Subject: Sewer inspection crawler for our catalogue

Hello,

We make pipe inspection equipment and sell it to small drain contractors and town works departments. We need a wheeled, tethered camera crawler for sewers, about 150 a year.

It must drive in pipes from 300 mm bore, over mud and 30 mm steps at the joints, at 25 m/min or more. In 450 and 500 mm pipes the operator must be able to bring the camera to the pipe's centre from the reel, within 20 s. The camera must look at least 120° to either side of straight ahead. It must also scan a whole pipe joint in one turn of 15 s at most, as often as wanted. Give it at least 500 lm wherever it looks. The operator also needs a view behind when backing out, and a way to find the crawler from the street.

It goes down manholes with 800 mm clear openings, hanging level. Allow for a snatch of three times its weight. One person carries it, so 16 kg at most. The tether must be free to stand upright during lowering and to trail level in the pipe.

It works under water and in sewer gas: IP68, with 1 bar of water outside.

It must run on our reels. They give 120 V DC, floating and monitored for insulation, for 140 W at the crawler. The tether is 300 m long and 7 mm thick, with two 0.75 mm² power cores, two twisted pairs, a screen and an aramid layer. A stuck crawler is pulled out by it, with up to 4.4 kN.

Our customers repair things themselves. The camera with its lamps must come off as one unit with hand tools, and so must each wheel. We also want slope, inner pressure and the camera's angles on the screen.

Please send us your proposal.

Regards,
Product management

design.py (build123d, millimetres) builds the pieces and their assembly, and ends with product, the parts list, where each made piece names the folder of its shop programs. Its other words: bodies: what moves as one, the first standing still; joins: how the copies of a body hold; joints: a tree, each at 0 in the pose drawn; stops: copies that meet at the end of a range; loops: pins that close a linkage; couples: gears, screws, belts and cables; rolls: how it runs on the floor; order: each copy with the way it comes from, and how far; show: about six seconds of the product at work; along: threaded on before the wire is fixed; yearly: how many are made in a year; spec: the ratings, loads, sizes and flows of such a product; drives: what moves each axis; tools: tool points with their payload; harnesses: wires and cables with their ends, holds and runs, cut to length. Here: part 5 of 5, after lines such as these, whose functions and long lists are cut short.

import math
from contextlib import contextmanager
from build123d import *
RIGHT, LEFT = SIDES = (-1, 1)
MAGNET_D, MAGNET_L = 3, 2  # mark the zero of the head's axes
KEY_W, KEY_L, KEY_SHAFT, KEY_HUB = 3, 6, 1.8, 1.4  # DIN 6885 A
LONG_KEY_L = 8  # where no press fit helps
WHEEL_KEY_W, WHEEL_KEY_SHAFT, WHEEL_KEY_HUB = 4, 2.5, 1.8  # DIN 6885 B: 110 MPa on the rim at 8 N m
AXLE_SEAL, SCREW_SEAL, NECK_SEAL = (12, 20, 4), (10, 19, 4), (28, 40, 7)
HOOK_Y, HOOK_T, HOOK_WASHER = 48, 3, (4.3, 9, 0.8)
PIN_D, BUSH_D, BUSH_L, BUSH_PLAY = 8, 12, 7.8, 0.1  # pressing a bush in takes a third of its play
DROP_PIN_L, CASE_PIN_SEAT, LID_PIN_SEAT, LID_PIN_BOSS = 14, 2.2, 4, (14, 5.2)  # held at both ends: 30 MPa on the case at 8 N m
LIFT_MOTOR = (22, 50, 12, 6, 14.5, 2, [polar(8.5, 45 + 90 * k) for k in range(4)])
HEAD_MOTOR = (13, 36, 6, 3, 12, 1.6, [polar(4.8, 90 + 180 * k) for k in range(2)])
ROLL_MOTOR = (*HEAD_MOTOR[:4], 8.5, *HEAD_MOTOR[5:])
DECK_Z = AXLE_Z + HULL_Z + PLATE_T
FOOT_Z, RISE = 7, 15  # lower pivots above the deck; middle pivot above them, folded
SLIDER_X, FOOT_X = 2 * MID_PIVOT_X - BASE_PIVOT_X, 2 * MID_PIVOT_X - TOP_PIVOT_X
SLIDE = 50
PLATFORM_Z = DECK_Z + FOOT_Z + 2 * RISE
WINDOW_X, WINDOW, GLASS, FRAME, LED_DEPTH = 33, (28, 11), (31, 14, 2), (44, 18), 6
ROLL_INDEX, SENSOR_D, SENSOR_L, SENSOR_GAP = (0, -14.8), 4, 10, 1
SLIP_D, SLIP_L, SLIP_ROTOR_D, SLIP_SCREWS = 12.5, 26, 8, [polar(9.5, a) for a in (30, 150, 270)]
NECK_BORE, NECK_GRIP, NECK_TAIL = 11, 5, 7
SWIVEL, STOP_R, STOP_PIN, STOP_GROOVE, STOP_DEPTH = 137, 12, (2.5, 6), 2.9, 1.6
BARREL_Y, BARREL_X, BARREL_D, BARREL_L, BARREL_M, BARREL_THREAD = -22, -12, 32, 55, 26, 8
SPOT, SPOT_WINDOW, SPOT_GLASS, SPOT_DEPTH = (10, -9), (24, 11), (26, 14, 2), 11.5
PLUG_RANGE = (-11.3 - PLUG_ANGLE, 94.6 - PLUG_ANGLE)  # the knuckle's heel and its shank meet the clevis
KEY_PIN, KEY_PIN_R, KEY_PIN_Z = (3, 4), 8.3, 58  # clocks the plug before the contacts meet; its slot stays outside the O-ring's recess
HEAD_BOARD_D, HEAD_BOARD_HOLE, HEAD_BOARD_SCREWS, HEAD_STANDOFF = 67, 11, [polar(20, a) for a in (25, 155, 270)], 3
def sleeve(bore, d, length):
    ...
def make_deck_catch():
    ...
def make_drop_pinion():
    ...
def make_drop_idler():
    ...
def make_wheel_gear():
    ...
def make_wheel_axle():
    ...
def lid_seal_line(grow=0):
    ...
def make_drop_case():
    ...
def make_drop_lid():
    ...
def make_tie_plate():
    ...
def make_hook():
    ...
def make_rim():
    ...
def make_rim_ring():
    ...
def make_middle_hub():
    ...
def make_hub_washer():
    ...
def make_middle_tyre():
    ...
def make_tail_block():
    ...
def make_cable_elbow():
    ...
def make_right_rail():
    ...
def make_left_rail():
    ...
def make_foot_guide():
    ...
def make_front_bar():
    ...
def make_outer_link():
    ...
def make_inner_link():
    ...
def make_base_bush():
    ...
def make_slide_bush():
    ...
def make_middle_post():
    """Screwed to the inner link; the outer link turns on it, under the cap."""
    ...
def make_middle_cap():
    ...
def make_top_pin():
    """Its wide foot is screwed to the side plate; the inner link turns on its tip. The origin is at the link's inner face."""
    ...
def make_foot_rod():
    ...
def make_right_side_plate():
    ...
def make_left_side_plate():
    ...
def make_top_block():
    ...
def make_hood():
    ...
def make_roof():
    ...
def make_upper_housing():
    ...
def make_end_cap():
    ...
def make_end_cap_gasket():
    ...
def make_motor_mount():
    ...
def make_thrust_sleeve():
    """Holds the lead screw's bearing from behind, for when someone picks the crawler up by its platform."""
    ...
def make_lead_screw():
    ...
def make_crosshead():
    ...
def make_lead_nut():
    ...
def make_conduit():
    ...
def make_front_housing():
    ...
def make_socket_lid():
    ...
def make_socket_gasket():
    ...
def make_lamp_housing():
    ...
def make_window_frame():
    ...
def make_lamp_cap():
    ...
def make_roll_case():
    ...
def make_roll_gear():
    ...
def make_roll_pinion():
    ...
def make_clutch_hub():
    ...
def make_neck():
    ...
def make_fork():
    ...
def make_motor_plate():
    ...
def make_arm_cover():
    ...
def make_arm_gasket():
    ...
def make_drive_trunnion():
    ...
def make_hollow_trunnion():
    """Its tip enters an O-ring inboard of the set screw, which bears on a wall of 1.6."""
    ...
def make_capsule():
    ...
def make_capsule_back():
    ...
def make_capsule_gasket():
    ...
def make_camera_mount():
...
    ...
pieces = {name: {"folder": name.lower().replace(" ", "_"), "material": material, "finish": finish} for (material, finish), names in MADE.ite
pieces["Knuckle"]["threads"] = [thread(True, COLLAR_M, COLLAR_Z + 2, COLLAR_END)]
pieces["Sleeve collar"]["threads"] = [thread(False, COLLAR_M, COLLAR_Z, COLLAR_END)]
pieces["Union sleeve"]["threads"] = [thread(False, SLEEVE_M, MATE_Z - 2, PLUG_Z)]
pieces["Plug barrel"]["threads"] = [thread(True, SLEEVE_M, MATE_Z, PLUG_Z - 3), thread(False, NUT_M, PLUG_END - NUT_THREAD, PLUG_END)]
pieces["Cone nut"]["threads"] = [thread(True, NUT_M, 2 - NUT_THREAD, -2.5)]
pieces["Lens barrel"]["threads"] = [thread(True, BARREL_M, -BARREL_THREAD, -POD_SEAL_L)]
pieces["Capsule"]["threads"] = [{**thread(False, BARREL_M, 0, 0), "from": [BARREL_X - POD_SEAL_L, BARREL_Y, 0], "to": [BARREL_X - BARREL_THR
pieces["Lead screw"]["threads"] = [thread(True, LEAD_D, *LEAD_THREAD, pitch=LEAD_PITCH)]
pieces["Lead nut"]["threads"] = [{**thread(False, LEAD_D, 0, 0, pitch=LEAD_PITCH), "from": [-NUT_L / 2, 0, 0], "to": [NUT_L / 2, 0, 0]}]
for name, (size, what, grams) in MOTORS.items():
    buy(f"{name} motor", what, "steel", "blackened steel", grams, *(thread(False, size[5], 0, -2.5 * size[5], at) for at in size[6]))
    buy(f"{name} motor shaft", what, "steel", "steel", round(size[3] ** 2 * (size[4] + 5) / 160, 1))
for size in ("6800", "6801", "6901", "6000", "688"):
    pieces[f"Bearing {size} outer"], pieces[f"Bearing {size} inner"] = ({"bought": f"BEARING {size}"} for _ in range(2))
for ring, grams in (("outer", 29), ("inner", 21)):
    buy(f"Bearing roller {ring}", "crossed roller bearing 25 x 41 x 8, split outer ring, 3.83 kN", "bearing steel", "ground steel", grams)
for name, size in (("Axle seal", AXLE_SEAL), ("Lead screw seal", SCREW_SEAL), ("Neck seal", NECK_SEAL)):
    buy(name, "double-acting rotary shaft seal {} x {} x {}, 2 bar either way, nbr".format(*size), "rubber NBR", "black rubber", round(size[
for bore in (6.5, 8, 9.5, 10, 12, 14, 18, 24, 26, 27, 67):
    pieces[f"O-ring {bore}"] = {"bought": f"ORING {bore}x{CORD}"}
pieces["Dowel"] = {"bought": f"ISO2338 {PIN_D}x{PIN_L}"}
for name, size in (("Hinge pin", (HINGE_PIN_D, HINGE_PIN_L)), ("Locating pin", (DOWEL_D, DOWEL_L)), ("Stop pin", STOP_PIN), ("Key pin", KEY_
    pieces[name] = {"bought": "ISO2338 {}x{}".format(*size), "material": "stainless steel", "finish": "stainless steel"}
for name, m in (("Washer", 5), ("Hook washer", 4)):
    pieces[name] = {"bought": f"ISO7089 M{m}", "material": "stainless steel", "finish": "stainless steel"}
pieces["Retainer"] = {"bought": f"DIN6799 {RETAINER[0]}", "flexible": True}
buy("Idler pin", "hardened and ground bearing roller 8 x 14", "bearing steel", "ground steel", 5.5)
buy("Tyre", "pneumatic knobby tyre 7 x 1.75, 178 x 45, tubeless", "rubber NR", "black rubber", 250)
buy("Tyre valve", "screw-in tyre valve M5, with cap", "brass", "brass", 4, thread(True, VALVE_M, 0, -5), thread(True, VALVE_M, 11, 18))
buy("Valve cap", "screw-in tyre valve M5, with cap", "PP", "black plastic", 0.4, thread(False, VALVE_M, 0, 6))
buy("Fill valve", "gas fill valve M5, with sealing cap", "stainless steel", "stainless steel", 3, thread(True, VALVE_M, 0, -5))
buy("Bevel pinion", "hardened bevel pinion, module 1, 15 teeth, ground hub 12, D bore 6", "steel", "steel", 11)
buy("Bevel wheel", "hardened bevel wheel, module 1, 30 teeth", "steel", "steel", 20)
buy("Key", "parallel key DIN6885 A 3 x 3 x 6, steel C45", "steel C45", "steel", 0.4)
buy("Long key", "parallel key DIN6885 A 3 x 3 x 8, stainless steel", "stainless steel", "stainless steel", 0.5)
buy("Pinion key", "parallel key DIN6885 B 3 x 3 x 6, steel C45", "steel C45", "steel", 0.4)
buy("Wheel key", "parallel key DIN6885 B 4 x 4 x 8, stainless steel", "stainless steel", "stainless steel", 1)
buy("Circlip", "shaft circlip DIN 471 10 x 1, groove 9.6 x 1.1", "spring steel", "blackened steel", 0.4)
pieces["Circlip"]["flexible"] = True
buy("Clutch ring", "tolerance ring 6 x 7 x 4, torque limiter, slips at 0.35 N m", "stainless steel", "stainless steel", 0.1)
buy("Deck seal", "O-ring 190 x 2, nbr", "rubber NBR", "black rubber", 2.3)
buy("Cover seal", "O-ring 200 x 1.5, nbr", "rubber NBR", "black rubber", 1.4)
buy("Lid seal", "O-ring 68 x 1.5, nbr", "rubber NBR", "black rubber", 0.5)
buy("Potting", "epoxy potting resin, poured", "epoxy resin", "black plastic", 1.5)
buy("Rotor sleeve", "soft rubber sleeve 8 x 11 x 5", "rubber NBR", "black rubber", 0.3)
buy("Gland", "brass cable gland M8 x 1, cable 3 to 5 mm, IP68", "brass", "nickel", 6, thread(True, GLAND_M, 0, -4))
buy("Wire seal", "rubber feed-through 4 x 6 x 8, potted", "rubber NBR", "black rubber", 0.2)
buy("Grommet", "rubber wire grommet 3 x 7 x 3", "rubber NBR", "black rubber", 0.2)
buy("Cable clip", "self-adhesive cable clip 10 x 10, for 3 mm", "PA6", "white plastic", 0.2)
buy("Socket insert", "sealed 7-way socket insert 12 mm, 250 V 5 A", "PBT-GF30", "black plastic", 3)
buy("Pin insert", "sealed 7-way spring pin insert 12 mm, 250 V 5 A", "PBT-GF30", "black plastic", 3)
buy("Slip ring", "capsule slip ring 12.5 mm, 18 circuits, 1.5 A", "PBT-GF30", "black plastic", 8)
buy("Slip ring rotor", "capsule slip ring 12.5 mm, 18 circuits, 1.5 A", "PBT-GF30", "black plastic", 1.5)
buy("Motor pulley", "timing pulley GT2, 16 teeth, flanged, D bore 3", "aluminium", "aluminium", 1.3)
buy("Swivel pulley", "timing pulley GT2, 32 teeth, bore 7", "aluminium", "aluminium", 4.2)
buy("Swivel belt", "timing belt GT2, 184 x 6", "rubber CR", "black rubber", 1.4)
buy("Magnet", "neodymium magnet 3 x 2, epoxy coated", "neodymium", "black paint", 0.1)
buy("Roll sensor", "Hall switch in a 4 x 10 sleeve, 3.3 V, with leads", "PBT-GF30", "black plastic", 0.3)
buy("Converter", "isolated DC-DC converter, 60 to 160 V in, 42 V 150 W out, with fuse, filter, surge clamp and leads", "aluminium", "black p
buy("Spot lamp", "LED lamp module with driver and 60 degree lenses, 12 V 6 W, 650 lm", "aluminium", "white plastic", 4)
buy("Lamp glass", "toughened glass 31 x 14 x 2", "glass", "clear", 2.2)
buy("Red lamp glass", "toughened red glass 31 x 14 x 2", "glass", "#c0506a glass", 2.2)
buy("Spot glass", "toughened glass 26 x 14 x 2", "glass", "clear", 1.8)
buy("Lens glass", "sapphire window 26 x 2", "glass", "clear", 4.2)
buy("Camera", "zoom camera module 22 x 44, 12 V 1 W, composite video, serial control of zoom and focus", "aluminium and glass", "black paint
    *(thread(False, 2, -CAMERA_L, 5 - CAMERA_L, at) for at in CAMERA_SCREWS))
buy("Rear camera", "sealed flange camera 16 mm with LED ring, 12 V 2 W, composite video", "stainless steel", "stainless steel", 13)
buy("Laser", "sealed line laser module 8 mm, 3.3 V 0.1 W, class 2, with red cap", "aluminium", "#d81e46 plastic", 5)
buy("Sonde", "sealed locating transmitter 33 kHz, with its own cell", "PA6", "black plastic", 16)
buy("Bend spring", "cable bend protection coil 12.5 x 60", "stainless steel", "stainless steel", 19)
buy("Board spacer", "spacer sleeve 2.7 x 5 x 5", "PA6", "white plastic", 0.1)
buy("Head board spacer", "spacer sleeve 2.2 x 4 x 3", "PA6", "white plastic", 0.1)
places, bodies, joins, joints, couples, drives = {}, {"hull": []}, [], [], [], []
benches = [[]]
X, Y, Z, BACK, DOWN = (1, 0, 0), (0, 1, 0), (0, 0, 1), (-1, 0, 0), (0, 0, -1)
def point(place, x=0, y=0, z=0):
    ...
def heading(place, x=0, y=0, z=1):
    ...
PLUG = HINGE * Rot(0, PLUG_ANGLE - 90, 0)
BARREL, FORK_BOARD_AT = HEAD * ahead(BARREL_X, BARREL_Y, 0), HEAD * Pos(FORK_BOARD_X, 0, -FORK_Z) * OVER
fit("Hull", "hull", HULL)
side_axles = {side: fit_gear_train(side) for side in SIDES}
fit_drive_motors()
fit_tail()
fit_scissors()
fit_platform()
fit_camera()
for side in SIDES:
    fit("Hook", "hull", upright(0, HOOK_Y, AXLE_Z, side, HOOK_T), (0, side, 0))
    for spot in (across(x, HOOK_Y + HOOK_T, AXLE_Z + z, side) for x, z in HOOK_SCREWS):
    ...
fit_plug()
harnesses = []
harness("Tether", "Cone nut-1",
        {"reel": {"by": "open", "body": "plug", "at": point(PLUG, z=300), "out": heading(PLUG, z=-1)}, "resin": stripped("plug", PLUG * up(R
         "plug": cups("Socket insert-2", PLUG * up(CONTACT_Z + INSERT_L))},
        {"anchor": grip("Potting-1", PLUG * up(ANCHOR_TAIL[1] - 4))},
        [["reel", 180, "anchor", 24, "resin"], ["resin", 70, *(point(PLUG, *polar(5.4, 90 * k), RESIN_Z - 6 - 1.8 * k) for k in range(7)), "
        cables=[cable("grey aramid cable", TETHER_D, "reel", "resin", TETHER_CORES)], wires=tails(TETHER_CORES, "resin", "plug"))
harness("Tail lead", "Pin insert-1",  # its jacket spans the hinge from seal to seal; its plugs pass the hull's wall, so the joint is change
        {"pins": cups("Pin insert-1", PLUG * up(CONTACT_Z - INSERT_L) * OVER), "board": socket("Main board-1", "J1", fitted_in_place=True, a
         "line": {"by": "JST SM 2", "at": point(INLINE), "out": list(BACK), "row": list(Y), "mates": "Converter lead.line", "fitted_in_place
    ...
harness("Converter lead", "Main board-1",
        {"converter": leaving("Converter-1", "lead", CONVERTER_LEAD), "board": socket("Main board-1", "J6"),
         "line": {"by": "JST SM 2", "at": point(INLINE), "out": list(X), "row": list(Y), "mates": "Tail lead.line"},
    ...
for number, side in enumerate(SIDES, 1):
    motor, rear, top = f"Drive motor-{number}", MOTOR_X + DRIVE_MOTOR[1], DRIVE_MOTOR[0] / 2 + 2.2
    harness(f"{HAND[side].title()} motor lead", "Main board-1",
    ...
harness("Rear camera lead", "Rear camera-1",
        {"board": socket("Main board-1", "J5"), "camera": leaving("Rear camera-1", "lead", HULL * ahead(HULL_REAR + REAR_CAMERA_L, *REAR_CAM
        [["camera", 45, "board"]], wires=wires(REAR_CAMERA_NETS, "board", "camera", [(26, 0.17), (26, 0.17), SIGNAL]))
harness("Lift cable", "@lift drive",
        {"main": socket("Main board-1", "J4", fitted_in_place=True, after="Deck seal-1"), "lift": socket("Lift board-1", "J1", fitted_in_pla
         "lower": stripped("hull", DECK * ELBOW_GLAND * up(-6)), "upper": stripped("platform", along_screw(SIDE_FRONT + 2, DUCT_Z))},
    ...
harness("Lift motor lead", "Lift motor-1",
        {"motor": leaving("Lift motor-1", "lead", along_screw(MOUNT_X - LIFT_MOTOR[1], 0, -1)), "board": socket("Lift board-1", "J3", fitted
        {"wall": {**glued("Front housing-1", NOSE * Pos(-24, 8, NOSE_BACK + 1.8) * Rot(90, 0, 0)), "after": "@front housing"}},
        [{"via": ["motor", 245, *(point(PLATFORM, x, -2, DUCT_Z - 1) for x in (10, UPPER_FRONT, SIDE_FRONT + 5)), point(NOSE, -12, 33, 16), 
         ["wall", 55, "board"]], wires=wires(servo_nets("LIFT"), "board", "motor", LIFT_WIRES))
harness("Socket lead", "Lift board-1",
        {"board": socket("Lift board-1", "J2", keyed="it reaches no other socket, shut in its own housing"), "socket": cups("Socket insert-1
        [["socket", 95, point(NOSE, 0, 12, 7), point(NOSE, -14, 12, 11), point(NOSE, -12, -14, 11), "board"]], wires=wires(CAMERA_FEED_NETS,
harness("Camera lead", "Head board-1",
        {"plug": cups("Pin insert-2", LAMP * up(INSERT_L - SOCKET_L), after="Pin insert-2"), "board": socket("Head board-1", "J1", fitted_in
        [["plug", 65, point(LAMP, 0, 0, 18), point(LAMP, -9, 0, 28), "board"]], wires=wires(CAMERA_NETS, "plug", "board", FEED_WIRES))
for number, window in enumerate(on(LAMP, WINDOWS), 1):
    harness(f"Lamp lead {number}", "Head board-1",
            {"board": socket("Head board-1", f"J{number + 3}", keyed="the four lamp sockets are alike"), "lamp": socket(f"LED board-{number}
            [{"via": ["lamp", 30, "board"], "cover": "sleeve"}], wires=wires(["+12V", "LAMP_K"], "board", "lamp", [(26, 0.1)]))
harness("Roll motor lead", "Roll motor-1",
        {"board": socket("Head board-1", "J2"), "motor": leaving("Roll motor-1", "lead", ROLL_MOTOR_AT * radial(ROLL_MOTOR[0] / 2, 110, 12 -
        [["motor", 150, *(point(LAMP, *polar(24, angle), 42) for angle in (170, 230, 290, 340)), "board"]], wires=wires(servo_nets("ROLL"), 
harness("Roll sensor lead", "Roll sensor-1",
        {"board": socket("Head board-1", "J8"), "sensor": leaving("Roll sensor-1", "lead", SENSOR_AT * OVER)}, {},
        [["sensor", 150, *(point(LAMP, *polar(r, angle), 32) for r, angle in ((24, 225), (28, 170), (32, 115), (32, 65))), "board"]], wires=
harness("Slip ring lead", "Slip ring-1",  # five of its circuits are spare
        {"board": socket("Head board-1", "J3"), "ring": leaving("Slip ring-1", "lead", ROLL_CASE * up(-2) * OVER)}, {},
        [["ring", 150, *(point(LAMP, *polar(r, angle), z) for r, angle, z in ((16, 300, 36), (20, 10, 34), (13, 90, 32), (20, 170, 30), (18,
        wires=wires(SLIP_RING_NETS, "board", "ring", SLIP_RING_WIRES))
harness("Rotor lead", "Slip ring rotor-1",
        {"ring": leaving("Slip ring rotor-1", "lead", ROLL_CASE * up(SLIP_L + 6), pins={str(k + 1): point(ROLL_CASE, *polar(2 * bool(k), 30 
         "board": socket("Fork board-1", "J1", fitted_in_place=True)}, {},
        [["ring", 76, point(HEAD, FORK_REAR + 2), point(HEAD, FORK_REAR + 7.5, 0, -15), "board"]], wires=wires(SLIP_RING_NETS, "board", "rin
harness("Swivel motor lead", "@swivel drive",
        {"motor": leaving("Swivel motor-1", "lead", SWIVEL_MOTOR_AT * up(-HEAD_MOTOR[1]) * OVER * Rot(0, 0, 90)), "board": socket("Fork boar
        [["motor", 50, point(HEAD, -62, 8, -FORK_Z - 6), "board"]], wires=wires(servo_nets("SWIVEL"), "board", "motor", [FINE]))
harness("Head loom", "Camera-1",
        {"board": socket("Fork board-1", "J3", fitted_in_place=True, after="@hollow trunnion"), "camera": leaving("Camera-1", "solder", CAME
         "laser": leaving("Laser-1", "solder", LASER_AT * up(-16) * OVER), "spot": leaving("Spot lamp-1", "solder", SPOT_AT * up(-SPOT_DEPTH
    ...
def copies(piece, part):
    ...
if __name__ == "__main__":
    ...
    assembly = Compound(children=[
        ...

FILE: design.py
        *copies("Cable elbow", make_cable_elbow()),  # Cable elbow
        *copies("Gland", make_gland()),  # Gland
        *copies("Front bar", make_front_bar()),  # Front bar
        *copies("Cap screw M3x10", make_screw("Cap", 3, 10)),  # Cap screw M3x10
        *copies("Countersunk screw M4x10", make_screw("Countersunk", 4, 10)),  # Countersunk screw M4x10
        *copies("Countersunk screw M3x8", make_screw("Countersunk", 3, 8)),  # Countersunk screw M3x8
        *copies("Tail block", make_tail_block()),  # Tail block
        *copies("Button screw M4x12", make_screw("Button", 4, 12)),  # Button screw M4x12
        *copies("Deck catch", make_deck_catch()),  # Deck catch
        *copies("Button screw M3x12", make_screw("Button", 3, 12)),  # Button screw M3x12
        *copies("Foot rod", make_foot_rod()),  # Foot rod
        *copies("Inner link", make_inner_link()),  # Inner link
        *copies("Middle post", make_middle_post()),  # Middle post
        *copies("Countersunk screw M4x8", make_screw("Countersunk", 4, 8)),  # Countersunk screw M4x8
        *copies("Foot guide", make_foot_guide()),  # Foot guide
        *copies("Right rail", make_right_rail()),  # Right rail
        *copies("Washer", sleeve(5.3, 10, 1)),  # Washer
        *copies("Left rail", make_left_rail()),  # Left rail
        *copies("Countersunk screw M3x6", make_screw("Countersunk", 3, 6)),  # Countersunk screw M3x6
        *copies("Button screw M5x16", make_screw("Button", 5, 16)),  # Button screw M5x16
        *copies("Outer link", make_outer_link()),  # Outer link
        *copies("Base bush", make_base_bush()),  # Base bush
        *copies("Countersunk screw M4x14", make_screw("Countersunk", 4, 14)),  # Countersunk screw M4x14
        *copies("Middle cap", make_middle_cap()),  # Middle cap
        *copies("Top pin", make_top_pin()),  # Top pin
        *copies("Upper housing", make_upper_housing()),  # Upper housing
        *copies("Motor mount", make_motor_mount()),  # Motor mount
        *copies("Lift motor", make_gear_motor(*LIFT_MOTOR)),  # Lift motor
        *copies("Lift motor shaft", make_motor_shaft(*LIFT_MOTOR)),  # Lift motor shaft
        *copies("Lead screw", make_lead_screw()),  # Lead screw
        *copies("Set screw M3x5", make_screw("Set", 3, 5)),  # Set screw M3x5
        *copies("Thrust sleeve", make_thrust_sleeve()),  # Thrust sleeve
        *copies("Bearing 6000 outer", make_outer_ring("6000")),  # Bearing 6000 outer
        *copies("Bearing 6000 inner", make_inner_ring("6000")),  # Bearing 6000 inner
        *copies("Retainer", make_retainer()),  # Retainer
        *copies("Countersunk sealing screw M3x8", make_screw("Countersunk", 3, 8)),  # Countersunk sealing screw M3x8
        *copies("Lead screw seal", make_shaft_seal(*SCREW_SEAL)),  # Lead screw seal
        *copies("Crosshead", make_crosshead()),  # Crosshead
        *copies("Lead nut", make_lead_nut()),  # Lead nut
        *copies("End cap gasket", make_end_cap_gasket()),  # End cap gasket
        *copies("End cap", make_end_cap()),  # End cap
        *copies("Cap screw M2.5x10", make_screw("Cap", 2.5, 10)),  # Cap screw M2.5x10
        *copies("Conduit", make_conduit()),  # Conduit
        *copies("O-ring 9.5", make_o_ring(9.5)),  # O-ring 9.5
        *copies("Front housing", make_front_housing()),  # Front housing
        *copies("Lift board", make_lift_board()),  # Lift board
        *copies("Top block", make_top_block()),  # Top block
        *copies("Hood", make_hood()),  # Hood
        *copies("Countersunk screw M2x6", make_screw("Countersunk", 2, 6)),  # Countersunk screw M2x6
        *copies("Roof", make_roof()),  # Roof
        *copies("Right side plate", make_right_side_plate()),  # Right side plate
        *copies("Left side plate", make_left_side_plate()),  # Left side plate
        *copies("Countersunk screw M4x12", make_screw("Countersunk", 4, 12)),  # Countersunk screw M4x12
        *copies("Countersunk screw M2.5x10", make_screw("Countersunk", 2.5, 10)),  # Countersunk screw M2.5x10
        *copies("Slide bush", make_slide_bush()),  # Slide bush
        *copies("Countersunk screw M4x20", make_screw("Countersunk", 4, 20)),  # Countersunk screw M4x20
        *copies("Socket gasket", make_socket_gasket()),  # Socket gasket
        *copies("Socket lid", make_socket_lid()),  # Socket lid
        *copies("Socket insert", make_socket_insert()),  # Socket insert
        *copies("Lamp housing", make_lamp_housing()),  # Lamp housing
        *copies("O-ring 27", make_o_ring(27)),  # O-ring 27
        *copies("LED board", make_led_board()),  # LED board
        *copies("Lamp glass", make_glass(*GLASS)),  # Lamp glass
        *copies("Window frame", make_window_frame()),  # Window frame
        *copies("Red lamp glass", make_glass(*GLASS)),  # Red lamp glass
        *copies("Head board spacer", sleeve(2.2, 4, HEAD_STANDOFF)),  # Head board spacer
        *copies("Head board", make_head_board()),  # Head board
        *copies("Fork", make_fork()),  # Fork
        *copies("Fork board", make_fork_board()),  # Fork board
        *copies("Cable clip", make_cable_clip()),  # Cable clip
        *copies("O-ring 8", make_o_ring(8)),  # O-ring 8
        *copies("Bearing 688 outer", make_outer_ring("688")),  # Bearing 688 outer
        *copies("Bearing 688 inner", make_inner_ring("688")),  # Bearing 688 inner
        *copies("Bearing 6800 outer", make_outer_ring("6800")),  # Bearing 6800 outer
        *copies("Bearing 6800 inner", make_inner_ring("6800")),  # Bearing 6800 inner
        *copies("Motor plate", make_motor_plate()),  # Motor plate
        *copies("Swivel motor", make_gear_motor(*HEAD_MOTOR)),  # Swivel motor
        *copies("Swivel motor shaft", make_motor_shaft(*HEAD_MOTOR)),  # Swivel motor shaft
        *copies("Cap screw M1.6x4", make_screw("Cap", 1.6, 4)),  # Cap screw M1.6x4
        *copies("Motor pulley", make_motor_pulley()),  # Motor pulley
        *copies("Capsule", make_capsule()),  # Capsule
        *copies("Grommet", make_grommet()),  # Grommet
        *copies("O-ring 6.5", make_o_ring(6.5)),  # O-ring 6.5
        *copies("Magnet", make_dowel(MAGNET_D, MAGNET_L, 0.1)),  # Magnet
        *copies("Spot lamp", make_spot_lamp()),  # Spot lamp
        *copies("Spot glass", make_glass(*SPOT_GLASS)),  # Spot glass
        *copies("Laser", make_laser()),  # Laser
        *copies("Camera mount", make_camera_mount()),  # Camera mount
        *copies("Camera", make_camera()),  # Camera
        *copies("Cap screw M2x20", make_screw("Cap", 2, 20)),  # Cap screw M2x20
        *copies("Lens barrel", make_lens_barrel()),  # Lens barrel
        *copies("Lens glass", make_lens_glass()),  # Lens glass
        *copies("O-ring 24", make_o_ring(24)),  # O-ring 24
        *copies("Capsule gasket", make_capsule_gasket()),  # Capsule gasket
        *copies("Capsule back", make_capsule_back()),  # Capsule back
        *copies("Drive trunnion", make_drive_trunnion()),  # Drive trunnion
        *copies("Hollow trunnion", make_hollow_trunnion()),  # Hollow trunnion
        *copies("Stop pin", make_dowel(*STOP_PIN)),  # Stop pin
        *copies("Clutch ring", make_clutch_ring()),  # Clutch ring
        *copies("Swivel pulley", make_swivel_pulley()),  # Swivel pulley
        *copies("Swivel belt", make_belt()),  # Swivel belt
        *copies("Cap screw M2x6", make_screw("Cap", 2, 6)),  # Cap screw M2x6
        *copies("O-ring 14", make_o_ring(14)),  # O-ring 14
        *copies("Neck", make_neck()),  # Neck
        *copies("Countersunk screw M3x12", make_screw("Countersunk", 3, 12)),  # Countersunk screw M3x12
        *copies("Lamp cap", make_lamp_cap()),  # Lamp cap
        *copies("O-ring 67", make_o_ring(67)),  # O-ring 67
        *copies("Neck seal", make_shaft_seal(*NECK_SEAL)),  # Neck seal
        *copies("Bearing roller outer", make_roller_outer_ring()),  # Bearing roller outer
        *copies("Bearing roller inner", make_roller_inner_ring()),  # Bearing roller inner
        *copies("Roll gear", make_roll_gear()),  # Roll gear
        *copies("Roll case", make_roll_case()),  # Roll case
        *copies("Roll sensor", make_dowel(SENSOR_D, SENSOR_L)),  # Roll sensor
        *copies("Roll motor", make_gear_motor(*ROLL_MOTOR)),  # Roll motor
        *copies("Roll motor shaft", make_motor_shaft(*ROLL_MOTOR)),  # Roll motor shaft
        *copies("Clutch hub", make_clutch_hub()),  # Clutch hub
        *copies("Roll pinion", make_roll_pinion()),  # Roll pinion
        *copies("Cap screw M2.5x16", make_screw("Cap", 2.5, 16)),  # Cap screw M2.5x16
        *copies("Rotor sleeve", sleeve(SLIP_ROTOR_D - 0.3, NECK_BORE + 0.3, NECK_GRIP)),  # Rotor sleeve
        *copies("Slip ring", make_slip_ring()),  # Slip ring
        *copies("Slip ring rotor", make_slip_ring_rotor()),  # Slip ring rotor
        *copies("Cap screw M2x4", make_screw("Cap", 2, 4)),  # Cap screw M2x4
        *copies("Arm gasket", make_arm_gasket()),  # Arm gasket
        *copies("Arm cover", make_arm_cover()),  # Arm cover
        *copies("Hook", make_hook()),  # Hook
        *copies("Hook washer", sleeve(*HOOK_WASHER)),  # Hook washer
        *copies("Button screw M4x8", make_screw("Button", 4, 8)),  # Button screw M4x8
        *copies("Tie plate", make_tie_plate()),  # Tie plate
        *copies("Middle hub", make_middle_hub()),  # Middle hub

        *copies("Middle tyre", make_middle_tyre()),  # Middle tyre
        *copies("Hub washer", make_hub_washer()),  # Hub washer
        *copies("Pinion key", make_square_key(KEY_W, KEY_L)),  # Pinion key
        *copies("O-ring 26", make_o_ring(26)),  # O-ring 26
        *copies("Drop case", make_drop_case()),  # Drop case
        *copies("Idler pin", make_dowel(PIN_D, DROP_PIN_L, 0.5)),  # Idler pin
        *copies("Drop pinion", make_drop_pinion()),  # Drop pinion
        *copies("Drop idler", make_drop_idler()),  # Drop idler
        *copies("Wheel axle", make_wheel_axle()),  # Wheel axle
        *copies("Wheel gear", make_wheel_gear()),  # Wheel gear
        *copies("Drop lid", make_drop_lid()),  # Drop lid
        *copies("Bearing 6901 outer", make_outer_ring("6901")),  # Bearing 6901 outer
        *copies("Bearing 6901 inner", make_inner_ring("6901")),  # Bearing 6901 inner
        *copies("Lid seal", make_cord(lid_seal_line())),  # Lid seal
        *copies("Countersunk screw M3x18", make_screw("Countersunk", 3, 18)),  # Countersunk screw M3x18
        *copies("Wheel key", make_square_key(WHEEL_KEY_W, LONG_KEY_L)),  # Wheel key
        *copies("Rim", make_rim()),  # Rim
        *copies("Tyre", make_tyre()),  # Tyre
        *copies("Rim ring", make_rim_ring()),  # Rim ring
        *copies("Tyre valve", make_tyre_valve()),  # Tyre valve
        *copies("Valve cap", make_valve_cap()),  # Valve cap
        *copies("Button screw M4x6", make_screw("Button", 4, 6)),  # Button screw M4x6
        *copies("Button screw M5x12", make_screw("Button", 5, 12)),  # Button screw M5x12
        *copies("Plug barrel", make_plug_barrel()),  # Plug barrel
        *copies("Key pin", make_dowel(*KEY_PIN)),  # Key pin
        *copies("Cable anchor", make_cable_anchor()),  # Cable anchor
        *copies("Potting", make_potting()),  # Potting
        *copies("O-ring 18", make_o_ring(18)),  # O-ring 18
        *copies("Cone nut", make_cone_nut()),  # Cone nut
        *copies("Set screw M6x6", make_screw("Set", 6, 6)),  # Set screw M6x6
        *copies("O-ring 12", make_o_ring(12)),  # O-ring 12
        *copies("Bend spring", make_bend_spring()),  # Bend spring
        *copies("Sonde", make_sonde()),  # Sonde
    ])

product = {
    "name": "Sewer inspection crawler",
    "yearly": 150,
    "pieces": pieces,
    "bodies": bodies,
    "joins": joins,
    "joints": joints,
    "couples": couples,
    "drives": drives,
    "loops": [{"between": ["outer links", "crosshead"], "at": [SLIDER_X, 0, PLATFORM_Z], "axis": list(Y)},
              {"between": ["hull", "inner links"], "type": "slot", "at": [FOOT_X, 0, DECK_Z + FOOT_Z], "axis": list(Y), "along": list(X)}],
    "stops": [{"joint": "lift", "at": 0, "between": ["Slide bush-1", "Right side plate-1"]}, {"joint": "lift", "at": SLIDE, "between": ["Crosshead-1", "Upper housing-1"]},
              *({"joint": "tether joint", "at": end, "between": ["Knuckle-1", "Clevis-1"]} for end in PLUG_RANGE),
              *({"joint": "head swivel", "at": side * SWIVEL, "between": ["Capsule-1", "Stop pin-1"]} for side in SIDES)],
    "rolls": {"along": list(X), "wheels": [[body, name] for body, names in bodies.items() for name in names if name.startswith("Tyre-")]},
    "tools": [{"on": "Capsule-1", "at": point(BARREL, z=BARREL_L), "payload_kg": 0}],  # the head and lamp are the only load
    "harnesses": harnesses,
    "order": benches[0],
    "show": [{"move": {"roll": 250}, "seconds": 1.5},
             {"light": True, "move": {"lift": SLIDE}, "seconds": 1.5},
             {"move": {"head swivel": -90}, "seconds": 1},
             {"move": {"head roll": 360}, "seconds": 2, "steady": True},
             {"move": {"head swivel": 60, "tether joint": -35}, "seconds": 1}],
    "spec": {"grams": 12300, "volts": 120, "watts": 140, "ip": 68,
             # The housings are rated for 1 bar of water outside
             "loads": [{"on": "Cable anchor-1", "newtons": 4400, "way": heading(PLUG)}, {"in": "Hull-1", "bar": 1},
                       # A bridle on the two hooks lowers the crawler level; three times its weight in a snatch
                       *({"on": f"Hook-{number}", "newtons": 210, "way": list(Z)} for number in (1, 2))]},
}
